**Kick-off: under-ride robot and tray rack**

A contract electronics manufacturer wants trays moved between its stores and assembly lines without staff pushing trolleys. We will offer a low driverless robot that drives under a tray rack, lifts it, carries it and sets it down, together with the rack. Plan for 300 sets a year.

- **Load:** 300 kg including the rack, with its centre up to 100 mm from the rack's middle.
- **Trays:** at least 11 of 330 x 330 x 60 mm and 70 of 160 x 330 x 25 mm, all taken from the rack's long side. Staff must also be able to push the rack by hand.
- **Site:** racks stand side by side in rows, long side to a 1.8 m aisle. A loaded rack must turn in that aisle and pass doors 900 mm wide and 2 m high. Sills are 5 mm high and ramps rise 4 %.
- **Pace:** 1.2 m/s loaded; 10 s at most to lift a rack or set it down.
- **Power:** 48 V, at most 1300 W continuous, 8 hours a charge with half the time spent travelling.
- **Docks (existing):** two sprung contacts, 56 mm apart, press on the robot's front 100 mm above the floor. Midway between them a sensing pair, one 16 mm above the other, shows 8.2 kΩ. The robot's contacts must be dead away from the dock.
- **Line stations (existing):** two latches, 370 mm apart, drop over upright 14 mm pins that stand 68 mm ahead of the rack's end, 350 to 380 mm above the floor. Together they pull with up to 200 N.
- **Mass:** at most 280 kg for robot and empty rack, for the site's goods lift.
- **Surroundings:** dry and indoors, IP20, with people in the aisles. ISO 3691-4 applies.

We have the sheet-metal, machining, welding, assembly and coating shops usual for a builder of industrial trucks. Regular suppliers cover castings, forgings, mouldings, extrusions, springs, gears, drives and electronics.

# The design

**What the rows and doors decide**

Racks in a row can only be entered from the long side, yet a rack for these trays is about 1.2 m long and must pass a 900 mm door lengthwise. So the rack has to change its heading on the robot. A fixed deck would carry it broadside and fail at the door. Four wheels that crab sideways would need four drives, where two and a deck drive will do. I choose two driven wheels and a deck that turns about the point midway between them. Robot and rack then turn about the same axis, inside a 1.46 m circle set by the rack's docking horns.

**Load cases**

The robot should weigh about 150 kg and the rack 90 kg, so 450 kg rolls when laden. The trays put the load's centre about 1060 mm above the floor. The rack sits 12 mm off the deck's axis, so the allowed 100 mm becomes 112; I size for 120.

- Ramp: 450 x 9.81 x 0.04 = 177 N, plus about 88 N of rolling resistance at 2 %.
- Start at 0.5 m/s²: 225 N more.
- Stop at 0.9 m/s²: 405 N. From 1.5 m/s that takes 1.25 m.
- Tilt on the lift in a stop: 300 x 9.81 x 0.12 + 300 x 0.9 x 0.88 = 590 N m.

**Keeping the driven tyres on the floor**

Rigidly mounted wheels would lose contact at a sill. Springs strong enough for the laden grip, about 1500 N, would lift the empty robot, which weighs only 1470 N. So each driven wheel shares a rocker with a rear caster, and a cross beam carries the two front casters. All six wheels touch, and grip grows with load.

The rocker pivots lie 130 mm behind the axle and 135 mm ahead of the casters. With the weight centred, the tyres carry 265/395 x 135/265 = 34 %, about 1500 N, and a little more going forward, when the casters trail. Moving the pivots forward would add grip, but a start with the load 120 mm to the rear would then unload the front casters.

Each pivot has a 20 mm steel pin in two dry bushes. Rockers swing 2.5° each way, stopped by windows in the chassis wings. Their buffers stand 2 mm clear, so they take no weight off the tyres in normal running.

**Wheel drives**

Ramp and rolling need 265 N, or 13 N m a wheel; a start on the ramp needs 25 N m. A 400 W servo of 1.27 N m through a 16:1 hub reducer gives about 18 N m rated and 54 peak. The 200 mm wheels run at 1.5 m/s with the motor at 2300 of its 3000 rpm. The reducer's bearings carry the wheel, and its planet stage reaches into the dished aluminium hub. The rubber tyre is cured onto that hub.

**Lifting without tilting**

One central screw would leave the tilt to the guides: 590 N m over three 57 mm bushes is 3.5 kN at each end of each, with about 2 kN of friction in all. I use three 20 x 5 ball screws on a 100 mm radius instead. The worst one sees 2 x 590/(3 x 0.1) = 3.9 kN plus its third of the weight, about 5 kN down; the opposite case pulls about 3 kN up. Paired angular contact bearings take both directions, each about 16 kN at rest.

One 200 W servo and a 20:1 reducer turn all three screws through a central gear, so they can't fall out of step. Lifting an estimated 350 kg needs 3 N m at the pinion, against 12.8 available before losses. The stroke is 60 mm at 12 mm/s. Ball screws run back, so the motor's brake holds the load. Three posts with 0.1 mm of play take side forces and the deck's torque; tight posts beside three screws would bind.

**Turning the rack**

The deck sits on a sealed crossed roller ring. The load's inertia is about 300/12 x (1.2² + 0.66²) = 47 kg m², and 4 more with its centre 120 mm off. At 1 rad/s² that needs 51 N m; a second 200 W servo through 96:1 gives 52 rated and 150 peak. A quarter turn takes about 2.5 s. Nothing electric turns with the deck, so there is no slip ring.

The deck is 8 mm steel. In a stop, an off-centre load puts nearly all its 2.9 kN on one bearer, 113 mm outside the hub. Over 300 mm of working width that is 104 MPa, against a yield point of 235. Rubber soles hold the rack by friction; a stop needs a coefficient of 0.09, or 0.13 down a ramp. In a stop across the bearers the load's line moves 120 + 64 = 184 mm, inside the bearer's edge at 205. Down a ramp it would be 184 + 28 = 212 mm, past the edge, but for the ramp limit below.

**The rack**

The frame is 40 mm slotted aluminium profile, sawn and bolted. One wide bay has 13 levels at 83 mm and three narrow bays have 26 each at 40 mm. Each shelf drops over four pegs of bent comb strips and needs no screws. Standing on its own casters, the rack clears the lowered deck by 28 mm; lifted, its casters clear the floor by 32.

**Making 300 a year**

At this volume laser, brake, lathe and mill win over casting or moulding tools. The chassis is welded S235: an 8 mm floor with 5 mm walls, its dowel holes made after welding so that the wheels run parallel. The lift's plates are milled 6061, to save mass. Covers are 1.5 and 2 mm steel, those round the ends with rolled corners. The exceptions are the tyre, which needs a mould, and the narrow shelf: 78 x 300 = 23,400 a year pays for a blanking die, while 3,900 wide shelves don't.

Motors, reducers, ball screws, bearings, casters, scanners, relay, drives and battery are bought.

**Power, stopping and cables**

The battery holds 48 x 36 = 1.7 kWh. The charging contacts sit behind their own contactor, which closes only while the sensing pair reads the dock and the wheels stand. Two safety scanners at opposite corners, two stop buttons and the bumper edges act on one safety relay.

Cables pass the lift in two side trays and on a shield that keeps them off its moving guard. Loops serve the rockers and the rising deck motor.

**Assembly and service**

The chassis gets its servo drives and clevises first, then the rockers and the beam. The lift is built on the bench and lowered in as a unit. Electrics, covers and deck follow, and the rack is built last. Breaker, brake release and a hand-charging socket sit behind a rubber hatch. The battery slides out to the rear, but only once the rear lid, the right side cover and the rear cover are off; I accept that because charging is automatic.

**Check against the brief**

The model that follows still lacks a way for the safety relay to watch the stops and the ramp limits, the touch strips under the deck and scanner fields shaped for row and aisle; all three hold up its release. Nor has it the gentler stops, speed limits and 2.5 s delay given below: going forward, it brakes every load at 0.9 m/s², and it cuts the drives after 2 s.

- 300 kg: met by the lift, drive and deck figures above. In a stop with the load forward, each front caster carries about 170 of its 200 kg.
- Trays: met. 13 spaces of 368 x 369 mm with 70 mm over the lip, and 78 of 184 x 369 with 30.
- Hand pushing: on four braked casters, 2 % of 300 kg is a push of 59 N on the level, 177 N up a ramp. Missed over sills: from rest, the leading pair needs 0.64 of the 1.47 kN on it, about 940 N. Must staff push loaded racks over sills, and can the buyer bevel these?
- Aisle: room met, 1.46 m circle, but the turn itself is missed. Lift and deck are released only while the scanners see 1 m clear round the axis, and in row and aisle other racks stand nearer, so the robot can neither lift a rack in its row nor turn it. Fields that leave out those racks and still see a person beside them have to be worked out, then tested.
- Door: met. At most 731 mm over swivelled casters, 1722 mm high when carried.
- Sills: the carried rack clears them by 27 mm; ride and caster life to be tested. Climbing one from rest is missed with the load forward: the front casters need 0.63 of the 2.4 kN on them, 1.5 kN, and the drives peak at 1.08. The robot must back off and take a run; how the controller does so has to be worked out.
- Ramp: met for power, missed for safe stops. With the load to the rear, the centre of mass acts 300 x 112/450 + 0.04 x 770 = 106 mm behind the axle, 24 mm short of the pivots, so a start uphill must stay below 0.3 m/s² or the front casters lift. Stopping downhill needs 405 + 177 - 88 = 494 N. With the load forward I estimate 910 N on both tyres on the level and about 700 N on the slope, so friction of about 0.7. To be tested; on ramps the controller must therefore have the drives start and stop a loaded robot at 0.2 m/s², so that a stop downhill takes 90 + 177 - 88 = 179 N, much as on the level at 0.6 m/s², and friction of up to 0.4 on the lighter tyre. It must also keep to 0.4 m/s there, so that a stop lasts 2 s and takes 0.4 m. How the safety relay enforces both has to be worked out: it reads the wheels' speed, but not the slope.
- Speed: met on the level, 1.5 m/s, and 1.2 under the limit below. Missed on ramps, at 0.4 m/s: does the buyer accept that?
- Lifting: met for time, 5 s; 7.5 s with a quarter turn.
- 48 V and 1300 W: met. 960 W for the wheels plus about 130 W for the 24 V side.
- 8 hours: to be tested. I expect about 150 W on average, 1.2 kWh.
- Dock contacts: positions met, at 101 mm, 56 mm and 16 mm. The pads lie 22 mm behind the bumper's face, so the dock's reach is to be tested. Dead elsewhere: met by the contactor's wiring; how fast it opens is to be tested.
- Station pins: met, from 346.5 to 384.5 mm above the floor. 100 N, at most 34 mm up each acetal pin, bends it with 13 MPa, against a yield point of about 65.
- Mass: about 240 kg by estimate, to be weighed.
- IP20: to be tested.
- ISO 3691-4: missed while relay, touch strips and scanner fields are open; then to be tested.

Weak spots: on level floor the lighter tyre needs friction of up to 0.6 when the load lies on the diagonal, which is why stops are held to 0.9 m/s². Loaded, the controller must also keep the robot to 1.2 m/s and have it stop at 0.6 m/s², again within 1.25 m; that friction then falls to 0.4. Such a stop lasts 2 s, as on ramps, so the safety relay must wait 2.5 s before it cuts the drives and lets the brakes grip; after 2 s they would grip just as the robot comes to rest. Should the drives fail to brake, it runs on for that time, up to 1.5 x 2.5 = 3.75 m, and the scanners' field reaches only 2.4 m. How the relay can notice that sooner has to be worked out. The 15 mm gap under the lowered deck is guarded only by the scanner fields, and the rack's legs cast small shadows in them. Touch-sensitive strips on the robot's top must stop the lift on a hand there; if they need more height, the deck must rest higher and will clear the rack by less. Three things have to be worked out for them: how to guard the two scanners' heads, which lie 19 mm under the lowered deck and can't bear a strip; leads that part with the lids; and a further 8.2 kΩ loop, since bumpers and dock take the relay's three.

design.py (build123d, millimetres) builds the pieces and their assembly, and ends with product, the parts list, where each made piece names the folder of its shop programs. Its other words: bodies: what moves as one, the first standing still; joins: how the copies of a body hold; joints: a tree, each at 0 in the pose drawn; flexible: thin and springy; stops: copies that meet at the end of a range; couples: gears, screws, belts and cables; rolls: how it runs on the floor; cables: drawn only; order: each copy with the way it comes from, and how far; show: about six seconds of the product at work; along: threaded on before the wire is fixed; bends: pressed aside as the other moves; carries: the load of its use; yearly: how many are made in a year; spec: the ratings, loads, sizes and flows of such a product; drives: what moves each axis; tools: tool points with their payload. Part 1 of 5:

FILE: design.py
"""Under-ride lifting robot for 300 kg, with its tray rack. X forward, Y left, Z up; the origin lies on the floor between the drive wheels."""

from math import acos, atan2, cos, degrees, hypot, radians, sin, tan

from build123d import *


def polar(r, angle, about=(0, 0)):
    return about[0] + r * cos(radians(angle)), about[1] + r * sin(radians(angle))


def circle_of(d, count, first=0, about=(0, 0)):
    return [polar(d / 2, first + k * 360 / count, about) for k in range(count)]


def four(x, y):
    return [(x, y), (-x, y), (-x, -y), (x, -y)]


# Screws: pitch, clearance hole and counterbore by thread size. Those of running gear, lift and deck are set with threadlocker.
PITCH = {3: 0.5, 4: 0.7, 5: 0.8, 6: 1, 8: 1.25, 10: 1.5}
CLEAR = {3: 3.4, 4: 4.5, 5: 5.5, 6: 6.6, 8: 9}
SINK = {5: (10, 5.5), 6: (11, 6.5), 8: (14, 8.5)}
CONE_D = 18  # countersink for ISO 10642 M8
WASHER_D, WASHER_T = 18, 1.6  # DIN 9021 for M6
END_WASHER_D, END_WASHER_T = 17, 3  # DIN 6340 for M6
LEAD_IN = 0.5
PLATE_BREAK, SHEET_BREAK = 0.5, 0.3  # on the cut edges that a hand meets
DOWEL_D, DOWEL_L = 6, 16  # ISO 2338

STROKE, OVERRUN = 60, 1
DECK_ANGLE = -6
RACK_SHIFT = 12

# Body
BODY_L, BODY_W, BODY_R = 745, 545, 140
TIER_L, TIER_W, TIER_R = 610, 384, 45
SKIRT_Z, LEDGE_Z, TIER_Z = 58, 231, 275
SKIN, SKIN_R, LID_T = 1.5, 1.5, 2
SEAM_X, SEAM_GAP = 127, 0.6
LEDGE_LAND = 2
COVER_AIR, PORT_AIR = 2, 3  # room for the welded covers: beside the chassis, and round what looks through them
CORNER = (BODY_L / 2 - BODY_R, BODY_W / 2 - BODY_R)
LIGHT_Z, LIGHT_H, LIGHT_ANGLE, LIGHT_Y = 129, 30, 7, 110
RANGER_X, RANGER_Z, RANGER_W, RANGER_H = 190, 77, 32, 14
PANEL_X, PANEL_Z, PANEL_W, PANEL_H, PANEL_LAP = 192, 201, 96, 44, 5
SWITCH_X, SWITCH_Z, SWITCH_D = (218, 168), 203, 22.3  # holes for 22 mm panel switches
COLLAR_SCREW_Z, SIDE_SCREW_X, END_SCREW_X = 269, 116, 167
END_SCREW_Y, COLLAR_SLOT, COVER_PAD_D, COVER_PAD_T = 80, 6.5, 11, 3
LID_SCREWS = [(167, 100), (167, -100), (292, 50), (292, -50)]
LID_HOLE = 308
SCANNER, SCANNER_D, SCANNER_FOOT, HOOD_R = (301, -187), 64, 78, 38
SCANNER_BAY = (258, -146)  # the second scanner stands likewise in the rear left corner
ANTENNA = (-231, -60)
PLATE_X, PLATE_W = 338, 58
REAR_PLATE_L, FRONT_PLATE_L, FRONT_PLATE_Y = 240, 210, 25
DISPLAY_Y, DISPLAY_W, DISPLAY_L = 55, 20, 40
VENT_D, VENT_PITCH = 3, 8
CAMERA_Z, CAMERA_W, CAMERA_H = 180, 90, 26
CHARGER_Z, CHARGER_W, CHARGER_H = 101, 100, 40
PORT_DEPTH, PORT_D = 18, 28
HATCH_X, HATCH_Z, HATCH_W, HATCH_H = -180, 179, 80, 74  # on the left side
BUMPER_OUT, BUMPER_X, BUMPER_H, BUMPER_CAP = 17.5, 110, 27, 35
GUARD_D, GUARD_Z, GUARD_H, GUARD_SEAM, GUARD_GAP = 300, 210, 80, -64, 0.4
DECK_L, DECK_W, DECK_R, DECK_T, DECK_Z = 680, 530, 100, 8, 292
DECK_HAND_HOLE, DECK_HAND_D, DECK_TAPS = (-255, 115), 80, four(150, 110)

# Chassis
FLOOR_Z, FLOOR_T, WALL, WALL_R = 30, 8, 5, 5
FLOOR_TOP = FLOOR_Z + FLOOR_T
RAIL_IN, RAIL_T, RAIL_H, RAIL_NOTCH = SKIN + COVER_AIR, 3, 36, 124
BUMPER_LEAD = (135, 50)
WHEEL_BAY, REDUCER_BAY, CASTER_BAY = (92, 207), (44, 172), 124
FRAME_T = 12
FRAME_Z = TIER_Z - FRAME_T
BULKHEAD_X, BULKHEAD_Y = -154, 118
TOE_Y, TOE_H, TOE_ROOT, TOE_R, HAUNCH_Z, HAUNCH_R = 226, 6, (152, 60), 40, 95, 20  # the bulkhead's toes
WING_X, WING_Y, WING_NECK, WING_TIP, WING_Z = 150, 122, 186, 260, 226
FLANGE = 36
FRAME_BOLTS = [(BULKHEAD_X - 24, 60), (BULKHEAD_X - 24, -60), (WING_X + 24, 154), (WING_X + 24, -154)]
WINDOW_AT, WINDOW_W, WINDOW_H, WINDOW_R = (219, 181), 62, 70, 8
DUCT_X, DUCT_Y, DUCT_Z, DUCT_L, DUCT_W, DUCT_LIP, DUCT_FLANGE = -30, 188, 174, 170, 18, 10, 20
DUCT_HOLES = [(-60, 178), (60, 178)]
SHIELD_R, SHIELD_Z, SHIELD_FOLD, SHIELD_TAB, SHIELD_SCREW_R = 155, 196, 45, (20, 40), 167
SHIELD_FACES = (-SHIELD_FOLD, 0, SHIELD_FOLD)
TIE_SLOT, SHIELD_TIES = (6, 3), (42, 17)
RIB_L, RIB_FLANGE, RIB_SLOT = 190, 32, 28
TRAY_Z, TRAY_T, TRAY_X, TRAY_IN = 150, 4, 160, 30
ARCH_X, ARCH_Z, ARCH_R, ARCH_Y, ARCH_W, ARCH_FOOT, ARCH_SCREW = 108, 214, 104, 237, 55, 128, (120, 13)
SERVICE_Y, SERVICE_W, SERVICE_H, SERVICE_T, SERVICE_FOOT, SERVICE_HOLES = 238, 76, 180, 3, 26, [(-31, 19), (31, 19)]

# Running gear
WHEEL_D, WHEEL_W, WHEEL_Y, RIM_D, DISH_D, DISH_DEEP = 200, 50, 235, 168, 146, 10
AXLE_Z = WHEEL_D / 2
WEB_IN, WEB_T, WEB_D, WEB_BORE, CAP_PCD = 4, 8, 126, 30, 136
DOWEL_SLOT_L, DOWEL_SLOT_W = DOWEL_D + 1, DOWEL_D + 0.05  # radial, in the hub's web
DRIVE_RATIO, MOTOR_RISE = 16, 20
PIVOT_X, BEAM_X, PIVOT_Z, PIN_D = -130, 250, 80, 20
CASTER_X, CASTER_Y, CASTER_H, CASTER_D, CASTER_TRAIL = 265, 196, 85, 65, 20
CASTER_HOLES, CASTER_PLATE, CASTER_BOLT = four(32, 32), 8, 25
PAD_W, PAD_T = 80, 10
ARM_T, ARM_TAIL, ROCKER_HEAD_R = 20, 32, 63
ROCKER_SWING, BEAM_SWING = 2.5, 1.5
NOSE_H, NOSE_OUT, NOSE_PLAY = 20, 2, 3
ROCKER_BUFFER, BEAM_BUFFER, BUFFER_D, BUFFER_H = (-80, 193), 95, 25, 15
BUFFER_PRELOAD, BUFFER_GAP = 0.3, 2  # the beam's buffers press; the rockers' stand clear, so that they take no weight off the tyres, even at the foot of a 5 % ramp
ROCKER_HEAD = (-PIVOT_X, AXLE_Z - PIVOT_Z)
TAIL_Z = CASTER_H + PAD_T - PIVOT_Z
BEAM_UNDER = PIVOT_Z - FLOOR_TOP - BUFFER_H + BUFFER_PRELOAD
ARM_UNDER = PIVOT_Z - FLOOR_TOP - BUFFER_H - BUFFER_GAP
NOSE_REACH = WING_X + WALL - PIVOT_X
NOSE_WINDOW = NOSE_H / cos(radians(ROCKER_SWING)) + 2 * NOSE_REACH * tan(radians(ROCKER_SWING))
RIB_SLOT_Z = PIVOT_Z + TAIL_Z / cos(radians(BEAM_SWING)) - (WING_Y + WALL) * tan(radians(BEAM_SWING))
PIVOT_BORE, BUSH_L, BUSH_FLANGE, PIVOT_FLOAT = 23, 20, 1.5, 0.4
BOSS_D, BOSS_SEAT, BOSS_L, BOSS_SHOULDER = 40, 37, 56, 30
BOSS_OFFSET = BOSS_SHOULDER + (ARM_T - BOSS_L) / 2  # from the middle of the arm to that of its boss
CLEVIS_L, CLEVIS_W, CLEVIS_H, CLEVIS_BASE = 36, 84, 62, 10
CLEVIS_GAP = BOSS_L + 2 * BUSH_FLANGE + PIVOT_FLOAT
CLEVIS_BOLTS, CLEVIS_DOWELS = four(11, 35.5), [(11, 24), (-11, -24)]
KEEPER_T, KEEPER_X, KEEPER_Z, KEEPER_EDGE = 3, 11, 13, 6
PIN_OUT = 8
ANGLE_PILOT, ANGLE_FLANGE, ANGLE_FLANGE_T, ANGLE_PCD = 90, 118, 10, 109  # hub reducer, size 90
ANGLE_D, ANGLE_W, ANGLE_NECK = 80, 62, 70  # its bevel stage
OUTPUT_D, OUTPUT_BORE, OUTPUT_PCD, OUTPUT_PROUD = 63, 31.5, 50, 6  # ISO 9409-1-50-7-M6
OUTPUT_OUT = WHEEL_Y - CASTER_Y + ARM_T / 2
SERVO, SERVO_PILOT, SERVO_FLANGE, SHAFT_D = 60, 50, 7, 14  # 60 mm servo flange
SERVO_HOLES = circle_of(70, 4, 45)
WHEEL_MOTOR_L, SMALL_MOTOR_L = 150, 102

# Lift and turntable; heights with the lift down
MODULE, BACKLASH, GEAR_W, GEAR_L, GEAR_HUB = 2, 0.15, 14, 19, 24
SCREW_TEETH, SUN_TEETH, IDLER_TEETH, PINION_TEETH, DECK_TEETH = 30, 70, 54, 20, 96
LEAD, LIFT_RATIO = 5, 20
SCREW_ANGLES, POST_ANGLES, POST_R = (180, 300, 60), (140, 260, 20), 88
IDLER_ANGLE, PINION_ANGLE, TURN_ANGLE = -14, -22, 220
SCREWS_AT = [polar(MODULE * (SUN_TEETH + SCREW_TEETH) / 2, a) for a in SCREW_ANGLES]
POSTS_AT = [polar(POST_R, a) for a in POST_ANGLES]
IDLER_AT = polar(MODULE * (SUN_TEETH + IDLER_TEETH) / 2, IDLER_ANGLE)
PINION_AT = polar(MODULE * (IDLER_TEETH + SCREW_TEETH) / 2, PINION_ANGLE, IDLER_AT)
TURN_R = MODULE * (DECK_TEETH + PINION_TEETH) / 2
TURN_AT = polar(TURN_R, TURN_ANGLE)
LEGS_AT, LEG_SEAT = [(-120, 60), (-132, -32), (-34, -102), (187, -5), (115, 70)], 3
PLATE_MARGIN, BASE_MARGIN, LEG_MARGIN, MOTOR_ROOM = 30, 33, 18, 38
FENCE_PLAY, FENCE_Z, FENCE_H, FENCE_SCREW_Z = 0.2, 40, 38, 71
GEAR_Z, BASE_Z, BASE_T = 48, 64, 25
BASE_TOP = BASE_Z + BASE_T
CARRIER_Z, CARRIER_T = 109, 20
SPOT_D, SPOT_Z = 42, 19  # spot faces for the circlips, measured from the carrier's underside
TOP_Z, TOP_T = 208, 12
HEAD_Z, HEAD_T, HEAD_POCKET, HEAD_D = 222, 20, 10, GUARD_D - 2 * SKIN - 0.4
SCREW_D, JOURNAL_D, TOP_JOURNAL_D = 20, 15, 12
# The three screws carry the load's tilting moment, up to 5.2 kN down and 3 kN up on one; the posts take side forces and the deck's torque
THRUST_D, THRUST_W, THRUST_SHOULDER = 35, 22, 30  # paired 7202 B bearings
LOCK_THREAD, LOCK_PITCH, LOCK_D, LOCK_H = 12, 1, 21, 7.6  # lock nut GUK M12 x 1
TOP_BEARING_D, TOP_BEARING_W = 28, 8  # 6001
GEAR_BEARING_D, GEAR_BEARING_W, GEAR_SHOULDER = 35, 11, 30  # 6202
GEAR_SEAT = GEAR_BEARING_D - 0.02  # N7, since the outer ring turns
CAP_D, CAP_T, CAP_SCREW_PCD, CAP_SCREW_COUNT, CAP_CONE_D = 60, 5, 46, 6, 9
CAP_RELIEF_D, CAP_RELIEF = CAP_D + 1, 0.5  # under each cap, so that it clamps the outer rings
NUT_D, NUT_L, NUT_FLANGE, NUT_FLANGE_T = 36, 42, 58, 10  # ball nut 20 x 5, DIN 69051
NUT_WAY = NUT_D + 1
NUT_HOLES = [polar(47 / 2, a) for a in (45, 90, 135, 225, 270, 315)]
POST_D, SPIGOT_D, SPIGOT_L = 20, 14, 4
SLEEVE_D, SLEEVE_FLANGE, SLEEVE_FLANGE_T = 28, 34, 4
SLEEVE_L = TOP_Z - BASE_TOP - STROKE - 2 * OVERRUN
STUB_SPIGOT, STUB_SPIGOT_L, STUB_COLLAR = 12, 6, 20
COLUMN_D, COLUMN_BORE, COLUMN_PILOT = 116, 70, 78
COLUMN_L = HEAD_Z - CARRIER_Z - CARRIER_T
COLUMN_BOLTS = circle_of(97, 6, 10)
RING_BORE, RING_SPLIT, RING_D, RING_H = 80, 122, 165, 22  # crossed roller ring RU124X
RING_INNER_HOLES, RING_OUTER_HOLES = circle_of(97, 10), circle_of(148, 10)
RING_SEAT, RING_RELIEF_D, RING_RELIEF = 3, 134, 1
ADAPTER_D, ADAPTER_T, ADAPTER_PILOT = 114, 4, 3
RING_Z = HEAD_Z + HEAD_T - RING_SEAT
PLANET_L, PLANET_PILOT, PLANET_COLLAR, PLANET_SEAT = 88, 40, 14, 8  # two-stage planetary reducer, size 60
PLANET_PCD = 52
KEY_W, KEY_L, KEYWAY_TO = 5, 16, 9.3  # DIN 6885
DECK_GEAR_Z = HEAD_Z + HEAD_POCKET + PLANET_COLLAR + GEAR_L - GEAR_W
DECK_GEAR_CUP, DECK_GEAR_RIM, DECK_GEAR_HUB, DECK_GEAR_BORE, DECK_PILOT = 170, 184, 144, 60, 80
DECK_GEAR_WEB = RING_Z + RING_H + ADAPTER_T - DECK_GEAR_Z
DECK_GEAR_H = DECK_Z - DECK_GEAR_Z
DECK_BOLTS = circle_of(124, 8)
GUARD_SCREW_Z = 228
GUARD_SCREWS = [GUARD_SEAM + half + side for half in (0, 180) for side in (-4, 4)]
SWITCH_ANGLE, SWITCH_R, SWITCH_BRACKET_T = 344, 112, 3
SWITCH_FEET = [(SWITCH_R - 20, -9), (SWITCH_R - 20, 9)]

# Electrics
BATTERY_X, BATTERY_L, BATTERY_W, BATTERY_H = -263, 200, 240, 165
BATTERY_LUG = (85, 127)
BATTERY_BOLTS = [(-BATTERY_LUG[0], side * BATTERY_LUG[1]) for side in (1, -1)]
BATTERY_PLUGS, BATTERY_PLUG_H = {"power": (45, 85), "signal": (45, -85)}, 12
HANDLE_L, HANDLE_H, HANDLE_T = 140, 34, 10
RUNNER_L, RUNNER_W, RUNNER_H, RUNNER_BED, RUNNER_Y, RUNNER_PLAY = 190, 40, 30, 20, 113, 0.5
RUNNER_HOLES, RUNNER_SINK = [(45, -7), (-45, -7)], (WASHER_D + 1, 8)
DRIVE_Y, DRIVE_Z, DRIVE_HOLES = 155, (96, 200), [(45, 0), (-45, 0)]
DRIVE_SOCKETS = dict(zip(("supply", "motor", "encoder", "stop", "bus"), range(-32, 33, 16)))
CONTROLLER_AT, CONTROLLER_HOLES = (265, 55), four(45, 69)
CONTACTORS_AT, CONTACTOR_HOLES, CONTACTOR_STUD = [(182, 10), (182, 85)], [(0, 28), (0, -28)], 12
PRECHARGE_AT, PRECHARGE_HOLES = (262, -62), [(0, 20), (0, -20)]
CHOPPER_AT, CHOPPER_HOLES = (200, -117), [(33, 0), (-33, 0)]
CONVERTER_AT, CONVERTER_HOLES = (305, 72), [(0, 41), (0, -41)]
TERMINALS_AT, RELAY_AT, DIN_L, DIN_HOLES = (205, -195), (305, -71), 74, [(32, 0), (-32, 0)]
BREAKER_AT, BREAKER_BOSS, BREAKER_HOLES = (22, 134), (15, 36), [(26, 0), (-26, 0)]
RELEASE_AT, CHARGE_SOCKET_AT = (-17, 159), (-17, 123)
COUPLING_Z, COUPLING_FEET, COUPLING_FOOT_D = 77, [(9, 0), (-9, 0)], 6
SCANNER_PCD, SCANNER_ANGLE, SCANNER_PLATE_T, LEVEL_GAP = 56, 135, 5, 7.5
LEVELLERS = [(66, 0), (10, 55), (10, -55)]
LEVEL_CLAMPS = [(x + 10, y) for x, y in LEVELLERS]
SCANNER_Z = TRAY_Z + TRAY_T + LEVEL_GAP + SCANNER_PLATE_T
STAND_Y, STAND_FOOT, STAND_ARCH_Z, STAND_BOLTS = 138, (20, 28), 78, [(-346, 158), (-196, 158)]
BOARD_AT, BOARD_L, BOARD_W, BOARD_T, BOARD_HOLES, BOARD_LIFT = (218, 194), 100, 70, 1.6, four(45, 30), 8
BOARD_PLUGS = {name: (x, y) for y, row in ((-27, ("supply", "controller", "right bus", "safety", "scanner")), (27, ("left bus", "rear cover", "front lights", "front sensors", "speaker")))
               for name, x in zip(row, range(-32, 33, 16))}
TRAY_BOLTS = [(BEAM_X + x, y) for x, y in four(60, WING_Y + 22)]
FRONT_X = BEAM_X + RIB_L / 2
CAMERA_HOLES, CHARGER_HOLES = [(52, 0), (-52, 0)], [(58, 0), (-58, 0)]
CONTACTS_X, PILOTS_Y, CHARGER_PORT = (-28, 28), (-8, 8), 40
SPEAKER_AT, SPEAKER_HOLES = (95, 196), [(0, 24), (0, -24)]
FRONT_PORTS = [(0, CAMERA_Z), (0, CHARGER_Z), SPEAKER_AT]

# Rack; heights as it is carried
P, SLOT, LIP, SLOT_FLOOR, CORE = 40, 8.2, 2.5, 8, 6.8  # 40 x 40 profile with slot 8
RACK_L, RACK_W, RACK_Z, LEG_Z, BRACE_Z, RACK_TOP, END_CAP_T = 1200, 660, 382, 110, 205, 1718, 4
RACK_DROP = 32
POST_Y, BAY_PITCH, RAISED_Z = 185, 244, 530
END_X, EDGE_Y, RACK_BED = (RACK_L - P) / 2, (RACK_W - P) / 2, RACK_Z + P
WALLS_X = [-END_X, *(END_X - k * BAY_PITCH for k in (3, 2, 1, 0))]
CROSS_X = [(WALLS_X[0] + WALLS_X[1]) / 2, *WALLS_X[1:4]]
WIDE_BAY, NARROW_BAY = WALLS_X[1] - WALLS_X[0] - P, BAY_PITCH - P
SHELF_T, SHELF_FRONT, SHELF_BACK, SHELF_BAR, SHELF_R, SHELF_STOP = 2, -204, 163, 22, 3, (12, 11)
WIDE = dict(bay=WIDE_BAY, ledge=100, lip=13, first=595, pitch=83, levels=13)
NARROW = dict(bay=NARROW_BAY, ledge=50, lip=10, first=629, pitch=40, levels=26)
STRIP_T, STRIP_BACK, STRIP_END, SHELF_PLAY = 1.5, 13, 20, 1
COMB_Y, COMB_W, COMB_GAP, PEG, PEG_HOLE = 156, 10, 4, 3, 5
BRACKET, BRACKET_W, BRACKET_T, BRACKET_HOLE = 38, 34, 5, 22
GUSSET, GUSSET_T, GUSSET_HOLE, GUSSET_TIP = 88, 3, 72, 28
GUSSET_NOSE_W, GUSSET_NOSE_H = 32, (26, 17)
HORN_L, HORN_W, HORN_H, HORN_TIP, HORN_T, HORN_Z, HORN_PIN = 85, 50, 58, 30, 2.5, 376, 68
HORN_HOLES = (-9, 9)
BEARER_L, BEARER_HOLES, SOLE_T = 600, (-250, 220), 2
BEARER_H = RACK_Z - DECK_Z - DECK_T - STROKE - SOLE_T
ROLLER_D, ROLLER_TRAIL = 63, 18
ROLLER_SWIVEL = {(-1, -1): -80, (1, -1): 10, (-1, 1): 0, (1, 1): 180}


UP, DOWN, FORE, AFT, LEFT, RIGHT = (0, 0, 1), (0, 0, -1), (1, 0, 0), (-1, 0, 0), (0, 1, 0), (0, -1, 0)
ON, UNDER = (Align.CENTER, Align.CENTER, Align.MIN), (Align.CENTER, Align.CENTER, Align.MAX)


def spot(at, z=UP, x=None):
    """A place whose z points along z."""
    return Location(Plane(origin=at, x_dir=x or (UP if abs(z[2]) < 1e-6 else FORE), z_dir=z))


def on_top(points, z):
    return [spot((x, y, z)) for x, y in points]


def beneath(points, z):
    return [spot((x, y, z), DOWN) for x, y in points]


def shifted(points, to, angle=0):
    return [polar(hypot(x, y), degrees(atan2(y, x)) + angle, to) for x, y in points]


def outline(*corners):
    """A flat shape through corners (x, y) or (x, y, radius)."""
    if sum(a[0] * b[1] - a[1] * b[0] for a, b in zip(corners, corners[1:] + corners[:1])) < 0:
        corners = corners[::-1]
    with BuildSketch() as shape:
        Polygon(*[c[:2] for c in corners], align=None)
        for x, y, r in (c for c in corners if len(c) == 3):
            fillet(shape.vertices().sort_by_distance((x, y, 0))[0], r)
    return shape.sketch


def both_ways(*corners):
    """Corners of the half at +x, and their mirror images."""
    return [*corners, *((-c[0], *c[1:]) for c in reversed(corners))]


def round_the(points, r):
    """A plate that reaches r beyond the polygon through the points."""
    with BuildSketch() as shape:
        add(outline(*points))
        offset(amount=r)
    return shape.sketch


def span_side(a, b):
    """The outward direction of a belt's span from pulley a to pulley b."""
    (ax, ay), (bx, by) = a[0], b[0]
    return degrees(atan2(by - ay, bx - ax) - acos((a[1] - b[1]) / hypot(bx - ax, by - ay)))


def belted(*pulleys):
    """What a belt encloses on pulleys (centre, radius), taken anticlockwise; one of negative radius presses from outside."""
    edges = []
    for k, (at, r) in enumerate(pulleys):
        before, after = pulleys[k - 1], pulleys[k + 1 - len(pulleys)]
        come, go = span_side(before, (at, r)), span_side((at, r), after)
        wrap = (go - come + 180) % 360 - 180
        edges.append(Edge.make_three_point_arc(*(polar(r, come + wrap * share, at) for share in (0, 0.5, 1))))
        edges.append(Edge.make_line(polar(r, go, at), polar(after[1], go, after[0])))
    return Face(Wire(edges))


def angle_section(x, y, t, r):
    """Sheet bent square at the origin, with legs x and y over the outside."""
    tx, ty = t * x / abs(x), t * y / abs(y)
    return outline((0, 0, r + t), (x, 0), (x, ty), (tx, ty, r), (tx, y), (0, y))


def block(x0, x1, y0, y1, z0, z1, mode=Mode.ADD):
    with Locations(((x0 + x1) / 2, (y0 + y1) / 2, (z0 + z1) / 2)):
        Box(abs(x1 - x0), abs(y1 - y0), abs(z1 - z0), mode=mode)


def disc(d, z0, z1, at=(0, 0), mode=Mode.ADD):
    with Locations((*at, (z0 + z1) / 2)):
        Cylinder(d / 2, abs(z1 - z0), mode=mode)


def turned(*points):
    """Revolves the half section (diameter, z) about Z."""
    revolve(Plane.XZ * outline(*((d / 2, *rest) for d, *rest in points)), Axis.Z)


def drill(places, d, depth, point=False):
    """Holes that go in against each place's z."""
    with Locations(*places):
        Cylinder(d / 2, depth, align=UNDER, mode=Mode.SUBTRACT)
    if point:
        with Locations(*(p * Pos(0, 0, -depth) for p in places)):
            Cone(0, d / 2, d / 2 / tan(radians(59)), align=UNDER, mode=Mode.SUBTRACT)


def tap(places, size, depth):
    """Blind threads, drilled three pitches deeper."""
    drill(places, size, depth)
    drill(places, round(size - PITCH[size], 1), depth + 3 * PITCH[size], point=True)


def sunk(places, size, depth):
    drill(places, CLEAR[size], depth)
    drill(places, *SINK[size])


def countersink(places, d, big):
    with Locations(*places):
        Cone(d / 2, big / 2, (big - d) / 2, align=UNDER, mode=Mode.SUBTRACT)


def seat(places, d, depth):
    """A bore that fits, with its lead-in."""
    drill(places, d, depth)
    countersink(places, d, d + 2 * LEAD_IN)


def brushed(blank, t=SKIN, weld_z=None):
    """The sheet with its cut edges broken on both faces, by an abrasive brush at the bench. Those at the height of a weld stay square."""
    with BuildPart() as part:
        add(blank)
        normals = {}
        for face in part.faces():
            for edge in face.edges():
                normals.setdefault(edge, []).append(face.normal_at(edge @ 0.5))
        square = [edge for edge, ways in normals.items() if abs(ways[0].dot(ways[-1])) < 0.5 and edge.length > 1.1 * t]
        chamfer([edge for edge in square if weld_z is None or abs(edge.center().Z - weld_z) > 0.01], SHEET_BREAK)
    return part.part


def threads(places, size, depth, male=False, pitch=None):
    return [{"male": male, "d": size, "pitch": pitch or PITCH[size], "from": list(p.position), "to": list((p * Pos(0, 0, -depth)).position)} for p in places]


def gear_outline(teeth):
    """Involute teeth of 20 degrees, one of them on +x."""
    pitch = MODULE * teeth / 2
    base, tip, root = pitch * cos(radians(20)), pitch + MODULE, pitch - 1.25 * MODULE
    involute = lambda r: degrees(tan(acos(base / r)) - acos(base / r))
    half = lambda r: 90 / teeth - degrees(BACKLASH / 2 / pitch) + involute(pitch) - involute(max(r, base))
    low = max(base, root)
    flank = (low, (low + tip) / 2, tip)
    edges = []
    for a in (k * 360 / teeth for k in range(teeth)):
        for side in (-1, 1):
            edges.append(Edge.make_three_point_arc(*(polar(r, a + side * half(r)) for r in flank)))
            if root < low:
                edges.append(Edge.make_line(polar(root, a + side * half(low)), polar(low, a + side * half(low))))
        edges.append(Edge.make_three_point_arc(*(polar(tip, a + side * half(tip)) for side in (-1, 0, 1))))
        edges.append(Edge.make_three_point_arc(polar(root, a + half(low)), polar(root, a + 180 / teeth), polar(root, a + 360 / teeth - half(low))))
    return Face(Wire(edges))


def meshing(turn, teeth, toward, other):
    """The angle of a gear that lies in that direction from one that stands at turn."""
    return toward + 180 + 180 / other - (turn - toward) * teeth / other


def body_plan(inset):
    with BuildSketch() as plan:
        RectangleRounded(BODY_L - 2 * inset, BODY_W - 2 * inset, BODY_R - inset)
    return plan.sketch


def tier_plan(inset):
    with BuildSketch() as plan:
        RectangleRounded(TIER_L - 2 * inset, TIER_W - 2 * inset, TIER_R - inset)
    return plan.sketch


def ahead_of(x, outer, inner=None):
    """What lies between two plans, from x forward."""
    with BuildSketch() as band:
        add(outer)
        if inner:
            add(inner, mode=Mode.SUBTRACT)
        with Locations((x, 0)):
            Rectangle(BODY_L, 2 * BODY_W, align=(Align.MIN, Align.CENTER), mode=Mode.INTERSECT)
    return band.sketch


def light_sector(more):
    """The front left corner as far as its light reaches, and more at each end."""
    a = 90 - LIGHT_ANGLE + degrees(more / BODY_R)
    return outline(CORNER, (CORNER[0], LIGHT_Y - more), (BODY_L, LIGHT_Y - more), (BODY_L, BODY_W), polar(2 * BODY_R, a, CORNER))


# Covers: steel sheet, welded, ground and powder-coated. Both ends are drawn as the front one lies.
COVER_X = SEAM_X + SEAM_GAP / 2
COLLAR_SCREWS = [spot((END_SCREW_X, TIER_W / 2, COLLAR_SCREW_Z), LEFT), spot((TIER_L / 2, END_SCREW_Y, COLLAR_SCREW_Z), FORE),
                 spot((TIER_L / 2, -END_SCREW_Y, COLLAR_SCREW_Z), FORE), spot((END_SCREW_X, -TIER_W / 2, COLLAR_SCREW_Z), RIGHT)]
SIDE_SCREWS = [spot((x, TIER_W / 2, COLLAR_SCREW_Z), LEFT) for x in (SIDE_SCREW_X, -SIDE_SCREW_X)]
PADDED_SCREWS = [COLLAR_SCREWS[0], COLLAR_SCREWS[3]]


def skirt(front):
    with BuildPart() as part:
        extrude(Plane.XY.offset(SKIRT_Z) * ahead_of(COVER_X, body_plan(0), body_plan(SKIN)), LEDGE_Z - SKIN - SKIRT_Z)
        for turn in (0, 180):
            extrude(Pos(0, 0, LIGHT_Z) * Rot(turn, 0, 0) * light_sector(0), LIGHT_H / 2, both=True, mode=Mode.SUBTRACT)
        with Locations((RANGER_X, 0, RANGER_Z)):
            Box(RANGER_W, 2 * BODY_W, RANGER_H, mode=Mode.SUBTRACT)
        with Locations((PANEL_X, BODY_W / 2, PANEL_Z)):
            Box(PANEL_W, 10, PANEL_H, mode=Mode.SUBTRACT)
        if front:
            for z, w, h in ((CAMERA_Z, CAMERA_W, CAMERA_H), (CHARGER_Z, CHARGER_W, CHARGER_H)):
                with Locations((BODY_L / 2, 0, z)):
                    Box(10, w + 2 * PORT_AIR, h + 2 * PORT_AIR, mode=Mode.SUBTRACT)
        else:
            with BuildSketch(Plane.XZ.offset(BODY_W / 2)):
                with Locations((-HATCH_X, HATCH_Z)):
                    RectangleRounded(HATCH_W, HATCH_H, 5)
            extrude(amount=-SKIN, mode=Mode.SUBTRACT)
    return part.part


def make_front_skirt():
    return brushed(skirt(True), weld_z=LEDGE_Z - SKIN)


def make_rear_skirt():
    return brushed(skirt(False), weld_z=LEDGE_Z - SKIN)


def end_ledge(front):
    with BuildPart() as part:
        extrude(ahead_of(COVER_X, body_plan(0), tier_plan(LEDGE_LAND)), SKIN)
        drill(on_top([SCANNER], SKIN), SCANNER_FOOT + 2 * PORT_AIR, SKIN)
        if front:
            with BuildSketch():
                with Locations((PLATE_X, FRONT_PLATE_Y)):
                    RectangleRounded(PLATE_W - 12, FRONT_PLATE_L - 12, 3)
            extrude(amount=SKIN, mode=Mode.SUBTRACT)
        else:
            with Locations((PLATE_X, -DISPLAY_Y)):
                Box(DISPLAY_W + 12, DISPLAY_L + 12, SKIN, align=ON, mode=Mode.SUBTRACT)
    return part.part


def make_front_ledge():
    return brushed(end_ledge(True), weld_z=0)


def make_rear_ledge():
    return brushed(end_ledge(False), weld_z=0)


def collar_slots(places):
    with BuildSketch(*(Plane(p) for p in places)) as slots:
        SlotOverall(COLLAR_SLOT, CLEAR[4], rotation=90)
    extrude(slots.sketch, -SKIN, mode=Mode.SUBTRACT)


def make_front_collar():
    """Its end bears on the top frame and places the cover; its sides have slots, and lie on foam pads."""
    with BuildPart() as part:
        extrude(Plane.XY.offset(LEDGE_Z) * ahead_of(COVER_X, tier_plan(0), tier_plan(SKIN)), TIER_Z - LEDGE_Z)
        block(0, TIER_L, SCANNER_BAY[1], -TIER_W, 0, TIER_Z, Mode.SUBTRACT)
        drill(COLLAR_SCREWS[1:3], CLEAR[4], SKIN)
        collar_slots(PADDED_SCREWS)
    return part.part


def make_rear_collar():
    return make_front_collar()


def make_collar_strip():
    with BuildPart() as part:
        block(COVER_X, SCANNER_BAY[0], -TIER_W / 2, SKIN - TIER_W / 2, LEDGE_Z, TIER_Z)
        collar_slots(PADDED_SCREWS[1:])
    return part.part


def make_cover_pad():
    return tube(CLEAR[4], COVER_PAD_D, COVER_PAD_T)


def make_hatch():
    """It is pulled off by its tab; the skirt's outside is z = 0."""
    with BuildPart() as part:
        for more, z, h, mode in ((3, 0, 2, Mode.ADD), (-0.1, -SKIN, SKIN, Mode.ADD), (0.6, -SKIN - 2, 2, Mode.ADD), (-1.6, -SKIN - 2, SKIN + 2, Mode.SUBTRACT)):
            with BuildSketch(Plane.XY.offset(z)):
                RectangleRounded(HATCH_H + 2 * more, HATCH_W + 2 * more, 5 + more)
            extrude(amount=h, mode=mode)
        block(HATCH_H / 2 - 6, HATCH_H / 2 - 3, -12, 12, 2, 10)
    return part.part


def make_switch_panel():
    with BuildPart() as part:
        extrude(Plane.XY.offset(PANEL_Z) * ahead_of(COVER_X, body_plan(SKIN), body_plan(2 * SKIN)), PANEL_H / 2 + PANEL_LAP, both=True)
        with Locations((PANEL_X, BODY_W / 2, PANEL_Z)):
            Box(PANEL_W + 4 * PANEL_LAP, 20, 2 * PANEL_H, mode=Mode.INTERSECT)
        drill([spot((x, BODY_W / 2, SWITCH_Z), LEFT) for x in SWITCH_X], SWITCH_D, 3 * SKIN)
    return part.part


def side_cover():
    out, tier, r = BODY_W / 2, TIER_W / 2, SKIN_R
    section = outline((out, SKIRT_Z), (out, LEDGE_Z, r + SKIN), (tier, LEDGE_Z, r), (tier, TIER_Z), (tier - SKIN, TIER_Z),
                      (tier - SKIN, LEDGE_Z - SKIN, r + SKIN), (out - SKIN, LEDGE_Z - SKIN, r), (out - SKIN, SKIRT_Z))
    with BuildPart() as part:
        extrude(Plane.YZ * section, SEAM_X - SEAM_GAP / 2, both=True)
        drill(SIDE_SCREWS, CLEAR[4], SKIN)
    return part.part


def make_side_cover():
    return brushed(side_cover())


def lid(front):
    with BuildPart() as part:
        with BuildSketch() as plan:
            add(ahead_of(SEAM_GAP / 2, tier_plan(0)))
            with Locations((TIER_L / 2, -TIER_W / 2)):
                Rectangle(TIER_R, TIER_R, align=(Align.MAX, Align.MIN))
            with Locations(SCANNER):
                Circle(HOOD_R)
            fillet(plan.vertices().sort_by_distance((*SCANNER, 0))[:2], 20)
            Circle(LID_HOLE / 2, mode=Mode.SUBTRACT)
        extrude(amount=LID_T)
        drill(on_top(LID_SCREWS, LID_T), CLEAR[4], LID_T)
        if not front:
            drill(on_top([(-ANTENNA[0], -ANTENNA[1])], LID_T), 12.5, LID_T)
    return part.part


def make_front_lid():
    return lid(True)


def make_rear_lid():
    return lid(False)


def vent_plate():
    with BuildPart() as part:
        with BuildSketch():
            RectangleRounded(PLATE_W, FRONT_PLATE_L, 2)
            with GridLocations(VENT_PITCH, VENT_PITCH, 5, 24):
                Circle(VENT_D / 2, mode=Mode.SUBTRACT)
        extrude(amount=SKIN)
    return part.part


def make_vent_plate():
    return brushed(vent_plate())


def make_display_plate():
    with BuildPart() as part:
        with BuildSketch():
            RectangleRounded(PLATE_W, REAR_PLATE_L, 2)
            with Locations((0, -DISPLAY_Y)):
                Rectangle(DISPLAY_W + 0.6, DISPLAY_L + 0.6, mode=Mode.SUBTRACT)
        extrude(amount=SKIN)
    return part.part


def corner_band(inset, t, more, h):
    with BuildPart() as part:
        with BuildSketch():
            add(ahead_of(0, body_plan(inset), body_plan(inset + t)))
            add(light_sector(more), mode=Mode.INTERSECT)
        extrude(amount=h / 2, both=True)
    return part.part


def make_lens():
    return corner_band(0, SKIN, -0.4, LIGHT_H - 0.8)


def make_light():
    return corner_band(SKIN, 3, 6, LIGHT_H + 12)


def make_bumper():
    with BuildPart() as part:
        extrude(body_plan(-BUMPER_OUT), BUMPER_H)
        fillet(part.edges().filter_by(Plane.XY), 7)
        extrude(body_plan(RAIL_IN), BUMPER_H, mode=Mode.SUBTRACT)
        split(bisect_by=Plane.YZ.offset(BUMPER_X))
        with Locations(*((BUMPER_X + BUMPER_CAP, side * (BODY_W / 2 + BUMPER_OUT)) for side in (1, -1))):
            Box(1, 2, BUMPER_H, align=ON, mode=Mode.SUBTRACT)  # seams of its end caps
    return part.part


def guard_screws(z):
    return [spot((*polar(GUARD_D / 2, a), z), (*polar(1, a), 0)) for a in GUARD_SCREWS]


def make_guard():
    with BuildPart() as part:
        disc(GUARD_D, 0, GUARD_H)
        disc(GUARD_D - 2 * SKIN, 0, GUARD_H, mode=Mode.SUBTRACT)
        extrude(outline((0, 0), polar(GUARD_D, GUARD_SEAM - GUARD_GAP / 2), polar(GUARD_D, GUARD_SEAM + GUARD_GAP / 2)), GUARD_H, mode=Mode.SUBTRACT)
        drill(guard_screws(GUARD_SCREW_Z - GUARD_Z), CLEAR[4], 2 * SKIN)
    return part.part


def deck_plan():
    with BuildSketch() as plan:
        RectangleRounded(DECK_L, DECK_W, DECK_R)
        Circle(DECK_PILOT / 2 + 0.2, mode=Mode.SUBTRACT)
        with Locations(DECK_HAND_HOLE):
            Circle(DECK_HAND_D / 2, mode=Mode.SUBTRACT)
    return plan.sketch


def make_deck():
    with BuildPart() as part:
        extrude(deck_plan(), DECK_T)
        chamfer(part.edges().filter_by(Plane.XY), PLATE_BREAK)
        drill(on_top(DECK_TAPS, DECK_T), 8, DECK_T)
        drill(on_top(DECK_BOLTS, DECK_T), CLEAR[8], DECK_T)
        countersink(on_top(DECK_BOLTS, DECK_T), CLEAR[8], CONE_D)
    return part.part


# Chassis: laser-cut S235, welded in a fixture
PIVOTS = [Pos(PIVOT_X, CASTER_Y - BOSS_OFFSET), Pos(PIVOT_X, BOSS_OFFSET - CASTER_Y) * Rot(0, 0, 180), Pos(BEAM_X + BOSS_OFFSET, 0) * Rot(0, 0, -90)]
FLOOR_CLEVIS_HOLES, FLOOR_DOWELS = ([tuple((pivot * Pos(x, y)).position)[:2] for pivot in PIVOTS for x, y in holes] for holes in (CLEVIS_BOLTS, CLEVIS_DOWELS))
BUFFERS_AT = [ROCKER_BUFFER, (ROCKER_BUFFER[0], -ROCKER_BUFFER[1]), (BEAM_X, BEAM_BUFFER), (BEAM_X, -BEAM_BUFFER)]
RUNNER_TAPS = shifted(RUNNER_HOLES, (BATTERY_X, RUNNER_Y)) + shifted(RUNNER_HOLES, (BATTERY_X, -RUNNER_Y), 180)
ARCH_TAPS = four(ARCH_SCREW[0], ARCH_Y + ARCH_SCREW[1])
FLOOR_TAPS = {6: BUFFERS_AT + RUNNER_TAPS + shifted(BATTERY_BOLTS, (BATTERY_X, 0)),
              5: ARCH_TAPS + shifted(SERVICE_HOLES, (HATCH_X, SERVICE_Y)),
              4: shifted(DIN_HOLES, RELAY_AT) + shifted(CONVERTER_HOLES, CONVERTER_AT)}


def floor_plan():
    with BuildSketch() as plan:
        add(body_plan(RAIL_IN + RAIL_T))
        for x, y in (WHEEL_BAY, REDUCER_BAY):
            with Locations((0, y + WHEEL_W), (0, -y - WHEEL_W)):
                RectangleRounded(2 * x, 2 * WHEEL_W, 5, mode=Mode.SUBTRACT)
        for caster, corner in zip(four(CASTER_X, CASTER_Y), four(*CORNER)):
            outward = degrees(atan2(caster[1] - corner[1], caster[0] - corner[0]))
            with Locations(caster):
                Circle(CASTER_BAY / 2, mode=Mode.SUBTRACT)
            with Locations(polar(CASTER_BAY / 2, outward, caster)):
                Rectangle(CASTER_BAY / 2, PAD_W, rotation=outward, mode=Mode.SUBTRACT)  # open to the bumper rail
    return plan.sketch


def make_floor():
    with BuildPart() as part:
        extrude(floor_plan(), FLOOR_T)
        chamfer(part.edges().filter_by(Plane.XY), PLATE_BREAK)
        drill(on_top(FLOOR_CLEVIS_HOLES, FLOOR_T), CLEAR[6], FLOOR_T)
        drill(on_top(STAND_BOLTS, FLOOR_T), CLEAR[5], FLOOR_T)
        drill(on_top(FLOOR_DOWELS, FLOOR_T), DOWEL_D, FLOOR_T)
        countersink(beneath(FLOOR_DOWELS, 0), DOWEL_D, DOWEL_D + 2 * PLATE_BREAK)
        drill(on_top(LEGS_AT, FLOOR_T), CLEAR[8], FLOOR_T)
        drill(on_top(LEGS_AT, FLOOR_T), SPIGOT_D, LEG_SEAT, point=True)
        for size, points in FLOOR_TAPS.items():
            drill(on_top(points, FLOOR_T), size, FLOOR_T)
            countersink(beneath(points, 0), size, size + 2 * SHEET_BREAK)
    return part.part


def bumper_rail():
    with BuildPart() as part:
        extrude(ahead_of(BUMPER_X, body_plan(RAIL_IN), body_plan(RAIL_IN + RAIL_T)), RAIL_H)
        extrude(Plane.YZ * outline(*both_ways((RAIL_NOTCH, BUMPER_H, 3), (RAIL_NOTCH, RAIL_H + 1))), BODY_L, dir=FORE, mode=Mode.SUBTRACT)  # the battery slides out over it
        drill([spot((BUMPER_LEAD[0], BODY_W / 2, BUMPER_LEAD[1] - FLOOR_Z), LEFT)], 8, BODY_W)
    return part.part


def make_bumper_rail():
    return brushed(bumper_rail(), RAIL_T)


BULKHEAD_TAPS = on_top([(x - BULKHEAD_X, y) for x, y in FRAME_BOLTS[:2]], FRAME_Z)


def make_bulkhead():
    """Its tapered toes run out under the rockers, so that its weld to the floor ends outside their load."""
    shape = outline(*both_ways((TOE_Y, FLOOR_TOP), (TOE_Y, FLOOR_TOP + TOE_H), (*TOE_ROOT, TOE_R), (BULKHEAD_Y, HAUNCH_Z, HAUNCH_R), (BULKHEAD_Y, TIER_Z)))
    with BuildPart() as part:
        extrude(Pos(0, 0, FRAME_Z) * (Plane.XZ * angle_section(-FLANGE, FLOOR_TOP - FRAME_Z, WALL, WALL_R)), TOE_Y, both=True)
        extrude(Plane.YZ * shape, FLANGE, both=True, mode=Mode.INTERSECT)
        drill(BULKHEAD_TAPS, 5, WALL)
    return part.part


def drive_places(side):
    """The two servo drives on the back of a wing."""
    return [spot((0, side * DRIVE_Y, z), AFT) for z in DRIVE_Z]


def wing_taps(side):
    return on_top([(FRAME_BOLTS[2][0] - WING_X, side * FRAME_BOLTS[2][1])], FRAME_Z), [p * Pos(x, y) for p in drive_places(side) for x, y in DRIVE_HOLES]


def make_left_wing():
    shape = outline((WING_Y, FLOOR_TOP), (WING_TIP, FLOOR_TOP), (WING_TIP, WING_Z, 8), (WING_NECK, WING_Z, 3), (WING_NECK, TIER_Z), (WING_Y, TIER_Z))
    with BuildPart() as part:
        extrude(Pos(0, 0, FRAME_Z) * (Plane.XZ * angle_section(FLANGE, FLOOR_TOP - FRAME_Z, WALL, WALL_R)), WING_TIP, both=True)
        extrude(Plane.YZ * shape, FLANGE, both=True, mode=Mode.INTERSECT)
        with BuildSketch(Plane.YZ):
            with Locations(WINDOW_AT):
                RectangleRounded(WINDOW_W, WINDOW_H, WINDOW_R)  # for the cables
            with Locations((CASTER_Y, PIVOT_Z)):
                RectangleRounded(ARM_T + 2 * NOSE_PLAY, NOSE_WINDOW, 2)  # its ends stop the rocker's nose
        extrude(amount=WALL, mode=Mode.SUBTRACT)
        drill(wing_taps(1)[0], 5, WALL)
        drill(wing_taps(1)[1], 4, WALL)
    return part.part


def make_right_wing():
    with BuildPart() as part:
        mirror(make_left_wing(), Plane.XZ)
    return part.part


def make_grommet():
    """It lines a wing's window; the wing's back is z = 0."""
    with BuildPart() as part:
        for more, z, h, mode in ((3, 0, 2, Mode.ADD), (0, -WALL, WALL, Mode.ADD), (0.8, -WALL - 2, 2, Mode.ADD), (-2, -WALL - 2, WALL + 4, Mode.SUBTRACT)):
            with BuildSketch(Plane.XY.offset(z)):
                RectangleRounded(WINDOW_H + 2 * more, WINDOW_W + 2 * more, WINDOW_R + more)
            extrude(amount=h, mode=mode)
    return part.part


RIB_TAPS = on_top([(x - BEAM_X, y - WING_Y) for x, y in TRAY_BOLTS[:2]], TRAY_Z)


def make_rib():
    with BuildPart() as part:
        extrude(Pos(0, 0, TRAY_Z) * (Plane.YZ * angle_section(RIB_FLANGE, FLOOR_TOP - TRAY_Z, WALL, WALL_R)), RIB_L / 2, both=True)
        extrude(Plane.XZ * outline(*both_ways((RIB_SLOT / 2, RIB_SLOT_Z, 3), (RIB_SLOT / 2, TRAY_Z + 1))), RIB_FLANGE, both=True, mode=Mode.SUBTRACT)  # its floor stops the beam
        drill(RIB_TAPS, 5, WALL)
    return part.part


FRONT_TAPS = on_top(shifted(CAMERA_HOLES, (0, CAMERA_Z)) + shifted(CHARGER_HOLES, (0, CHARGER_Z)) + shifted(SPEAKER_HOLES, SPEAKER_AT), WALL)


def make_front_wall():
    with BuildPart() as part:
        extrude(outline(*both_ways((WING_Y + WALL, FLOOR_TOP), (WING_Y + WALL, WING_Z + 1, 5))), WALL)
        drill(on_top(FRONT_PORTS, WALL), PORT_D, WALL)
        with BuildSketch():
            with Locations((0, CHARGER_Z)):
                SlotOverall(CHARGER_PORT, PORT_D + 1)  # also lets a driver through to the beam's keeper
        extrude(amount=WALL, mode=Mode.SUBTRACT)
        drill(FRONT_TAPS, 4, WALL)
    return part.part


TRAY_TAPS = [*shifted(CONTROLLER_HOLES, CONTROLLER_AT), *(p for at in CONTACTORS_AT for p in shifted(CONTACTOR_HOLES, at)), *shifted(PRECHARGE_HOLES, PRECHARGE_AT),
             *shifted(CHOPPER_HOLES, CHOPPER_AT), *shifted(DIN_HOLES, TERMINALS_AT, 90), *shifted(LEVEL_CLAMPS, SCANNER, SCANNER_ANGLE)]

TRAY_POSTS = shifted(BOARD_HOLES, BOARD_AT)


def make_tray():
    with BuildPart() as part:
        with BuildSketch():
            add(ahead_of(TRAY_X, body_plan(TRAY_IN)))
            with Locations((PINION_AT[0] - 10, PINION_AT[1])):
                RectangleRounded(SERVO + 52, SERVO + 10, 5, mode=Mode.SUBTRACT)
            with Locations((RELAY_AT[0] + 15, RELAY_AT[1])):
                RectangleRounded(82, 96, 5, mode=Mode.SUBTRACT)  # the safety relay stands through it
            with Locations((FRONT_X, 0)):
                RectangleRounded(42, 150, 5, mode=Mode.SUBTRACT)  # way for the leads of charging plate and converter
        extrude(amount=TRAY_T)
        drill(on_top(TRAY_BOLTS, TRAY_T), CLEAR[5], TRAY_T)
        drill(on_top(TRAY_TAPS, TRAY_T), 4, TRAY_T)
        drill(on_top(TRAY_POSTS, TRAY_T), 3, TRAY_T)
    return part.part


FRAME_IN = SKIN + COVER_AIR
FRAME_EDGE_TAPS = [Rot(0, 0, turn) * Pos(0, 0, -FRAME_Z) * p * Pos(0, 0, -inset) for turn in (0, 180)
                   for places, inset in ((COLLAR_SCREWS[1:3] + SIDE_SCREWS, SKIN), (PADDED_SCREWS, FRAME_IN)) for p in places]
FRAME_LID_TAPS = on_top(LID_SCREWS + shifted(LID_SCREWS, (0, 0), 180), FRAME_T)
SHIELD_HOLES = [polar(SHIELD_SCREW_R, a) for a in SHIELD_FACES]
FRAME_DUCT_TAPS = on_top([(DUCT_X + x, side * y) for side in (1, -1) for x, y in DUCT_HOLES] + SHIELD_HOLES, FRAME_T)


def frame_plan():
    with BuildSketch() as plan:
        add(tier_plan(FRAME_IN))
        RectangleRounded(2 * (SIDE_SCREW_X + 9), TIER_W - 2 * SKIN, 1)  # the side covers bear here
        RectangleRounded(TIER_L - 2 * SKIN, 2 * (END_SCREW_Y + 15), 1)  # and the end covers here
        with Locations(*((end * (SCANNER_BAY[0] - COVER_AIR + TIER_R), end * (SCANNER_BAY[1] + COVER_AIR - TIER_R)) for end in (1, -1))):
            Rectangle(TIER_R * 2, TIER_R * 2, mode=Mode.SUBTRACT)
        Circle(LID_HOLE / 2 + 1, mode=Mode.SUBTRACT)
        with Locations((236, 0), (-236, 0)):
            RectangleRounded(84, 240, 15, mode=Mode.SUBTRACT)
        with Locations(PINION_AT):
            Circle(MOTOR_ROOM + 1, mode=Mode.SUBTRACT)
        fillet(plan.vertices().sort_by_distance((*PINION_AT, 0))[:2], 2)
    return plan.sketch


def make_top_frame():
    with BuildPart() as part:
        extrude(frame_plan(), FRAME_T)
        sunk(on_top(FRAME_BOLTS, FRAME_T), 5, FRAME_T)
        drill(FRAME_LID_TAPS + FRAME_DUCT_TAPS, 4, FRAME_T)
        tap(FRAME_EDGE_TAPS, 4, 10)
    return part.part


DUCT_SCREWS = beneath(DUCT_HOLES, FRAME_Z - SKIN)


def make_cable_tray():
    """It hangs from the top frame and keeps the cables that run along the side off wheel and rocker."""
    t, r, web, out, lip = SKIN, SKIN_R, DUCT_Y + SKIN, DUCT_Y + DUCT_W, DUCT_Z + DUCT_LIP
    section = outline((web - DUCT_FLANGE, FRAME_Z), (web, FRAME_Z, r + t), (web, DUCT_Z + t, r), (out - t, DUCT_Z + t, r), (out - t, lip), (out, lip),
                      (out, DUCT_Z, r + t), (DUCT_Y, DUCT_Z, r + t), (DUCT_Y, FRAME_Z - t, r), (web - DUCT_FLANGE, FRAME_Z - t))
    with BuildPart() as part:
        extrude(Plane.YZ * section, DUCT_L / 2, both=True)
        drill(DUCT_SCREWS, CLEAR[4], t)
        with BuildSketch(Plane.XZ.offset(-web)):
            with Locations((0, DUCT_Z + 43)):
                with GridLocations(70, 20, 3, 3):
                    Rectangle(*TIE_SLOT)
        extrude(amount=t, mode=Mode.SUBTRACT)
    return part.part


SHIELD_SCREWS = beneath(SHIELD_HOLES, FRAME_Z - SKIN)


def make_cable_shield():
    """It hangs from the top frame, between the lift's guard and the front bay. The cables that cross there are tied to its outside."""
    t, r, top, half = SKIN, SKIN_R, FRAME_Z - 3 * SKIN, SHIELD_FOLD / 2
    folds = lambda apothem, radius: [(*polar(apothem / cos(radians(half)), k * half), *([radius] if abs(k) == 1 else [])) for k in (-3, -1, 1, 3)]
    with BuildPart() as part:
        extrude(Plane.XY.offset(SHIELD_Z) * outline(*folds(SHIELD_R + t, r + t), *folds(SHIELD_R, r)[::-1]), top - SHIELD_Z, dir=UP)
        for side in (1, -1):
            with Locations(Rot(0, 0, side * SHIELD_FOLD) * Pos(SHIELD_R, side * SHIELD_R * tan(radians(half)), SHIELD_Z)):
                Box(4 * t, 4 * t, top - SHIELD_Z, align=ON, mode=Mode.SUBTRACT)  # square ends
        for a in SHIELD_FACES:
            extrude(Rot(0, 0, a) * Pos(SHIELD_R, 0, FRAME_Z) * (Plane.XZ * angle_section(SHIELD_TAB[0], -4 * t, t, r)), SHIELD_TAB[1] / 2, both=True)
            with BuildSketch(Plane(origin=(*polar(SHIELD_R, a), (SHIELD_Z + top) / 2), x_dir=polar(1, a + 90), z_dir=polar(1, a))):
                with GridLocations(*SHIELD_TIES, 3, 4):
                    Rectangle(*TIE_SLOT)
            extrude(amount=t, mode=Mode.SUBTRACT)
        drill(SHIELD_SCREWS, CLEAR[4], t)
    return part.part


COUPLING_SEAT = spot((ARCH_X + SKIN, ARCH_SCREW[1], COUPLING_Z), FORE)


def make_mudguard():
    """An arch over the tyre, which keeps what the tread throws from the cables and the wing's window. Its feet stand outboard of the rocker's clevis."""
    t, r, (x, y) = SKIN, SKIN_R, ARCH_SCREW
    half = outline((0, ARCH_Z + t), (ARCH_X + t, ARCH_Z + t, ARCH_R + t), (ARCH_X + t, FLOOR_TOP + t, r), (ARCH_FOOT, FLOOR_TOP + t), (ARCH_FOOT, FLOOR_TOP),
                   (ARCH_X, FLOOR_TOP, r + t), (ARCH_X, ARCH_Z, ARCH_R), (0, ARCH_Z))
    with BuildPart() as part:
        extrude(Plane.XZ * half, ARCH_W / 2, both=True)
        mirror(about=Plane.YZ)
        block(-ARCH_FOOT, ARCH_FOOT, -ARCH_W, 0, FLOOR_TOP, FLOOR_TOP + 3 * t, Mode.SUBTRACT)
        drill(on_top([(x, y), (-x, y)], FLOOR_TOP + t), CLEAR[5], t)
        drill([COUPLING_SEAT * Pos(*at) for at in COUPLING_FEET], COUPLING_FOOT_D, t)
    return part.part


def on_service_panel(x, z):
    return spot((x, SERVICE_T, z), LEFT)


def make_service_panel():
    """It stands behind the hatch, with breaker, brake release and the socket for a hand charger."""
    t, breaker = SERVICE_T, on_service_panel(*BREAKER_AT)
    with BuildPart() as part:
        extrude(Plane.YZ * angle_section(SERVICE_FOOT, SERVICE_H, t, t), SERVICE_W / 2, both=True)
        drill(on_top(SERVICE_HOLES, t), CLEAR[5], t)
        drill([on_service_panel(*at) for at in (RELEASE_AT, CHARGE_SOCKET_AT)], SWITCH_D, t)
        drill([breaker * Pos(x, y) for x, y in BREAKER_HOLES], CLEAR[3], t)
        with BuildSketch(Plane(breaker)):
            RectangleRounded(BREAKER_BOSS[1] + 1, BREAKER_BOSS[0] + 1, 1)
        extrude(amount=-t, mode=Mode.SUBTRACT)
    return part.part


RUNNER_REBATE = BATTERY_W / 2 + RUNNER_PLAY - RUNNER_Y
RUNNER_LUG_HOLES = [(side * BATTERY_LUG[0], BATTERY_LUG[1] - RUNNER_Y) for side in (1, -1)]


def make_runner():
    """The battery slides on its bed, along its lip, which bears the battery's lug."""
    with BuildPart() as part:
        Box(RUNNER_L, RUNNER_W, RUNNER_H, align=ON)
        block(-RUNNER_L, RUNNER_L, -RUNNER_W, RUNNER_REBATE, RUNNER_BED, RUNNER_H, Mode.SUBTRACT)
        drill(on_top(RUNNER_HOLES, RUNNER_BED), CLEAR[6], RUNNER_BED)
        drill(on_top(RUNNER_HOLES, RUNNER_BED), *RUNNER_SINK)
        drill(on_top(RUNNER_LUG_HOLES, RUNNER_H), CLEAR[6], RUNNER_H)
    return part.part


SCANNER_SCREWS = circle_of(SCANNER_PCD, 3, 60)


def make_scanner_plate():
    """Three set screws level it on the tray or the stand, and a cap screw beside each draws it down."""
    t = SCANNER_PLATE_T
    with BuildPart() as part:
        extrude(round_the([LEVEL_CLAMPS[0], LEVEL_CLAMPS[1], LEVELLERS[1], SCANNER_SCREWS[1], LEVELLERS[2], LEVEL_CLAMPS[2]], 8), t)
        drill(on_top(LEVELLERS, t), 5, t)
        drill(on_top(LEVEL_CLAMPS + SCANNER_SCREWS, t), CLEAR[4], t)
    return part.part


STAND_TAPS = on_top(shifted(LEVEL_CLAMPS, (-SCANNER[0], -SCANNER[1]), SCANNER_ANGLE + 180), TRAY_Z + TRAY_T)
STAND_FOOT_TAPS = beneath(STAND_BOLTS, FLOOR_TOP)
STAND_X, STAND_EDGES, STAND_EAR = (-340, -240), (126, 226), 22
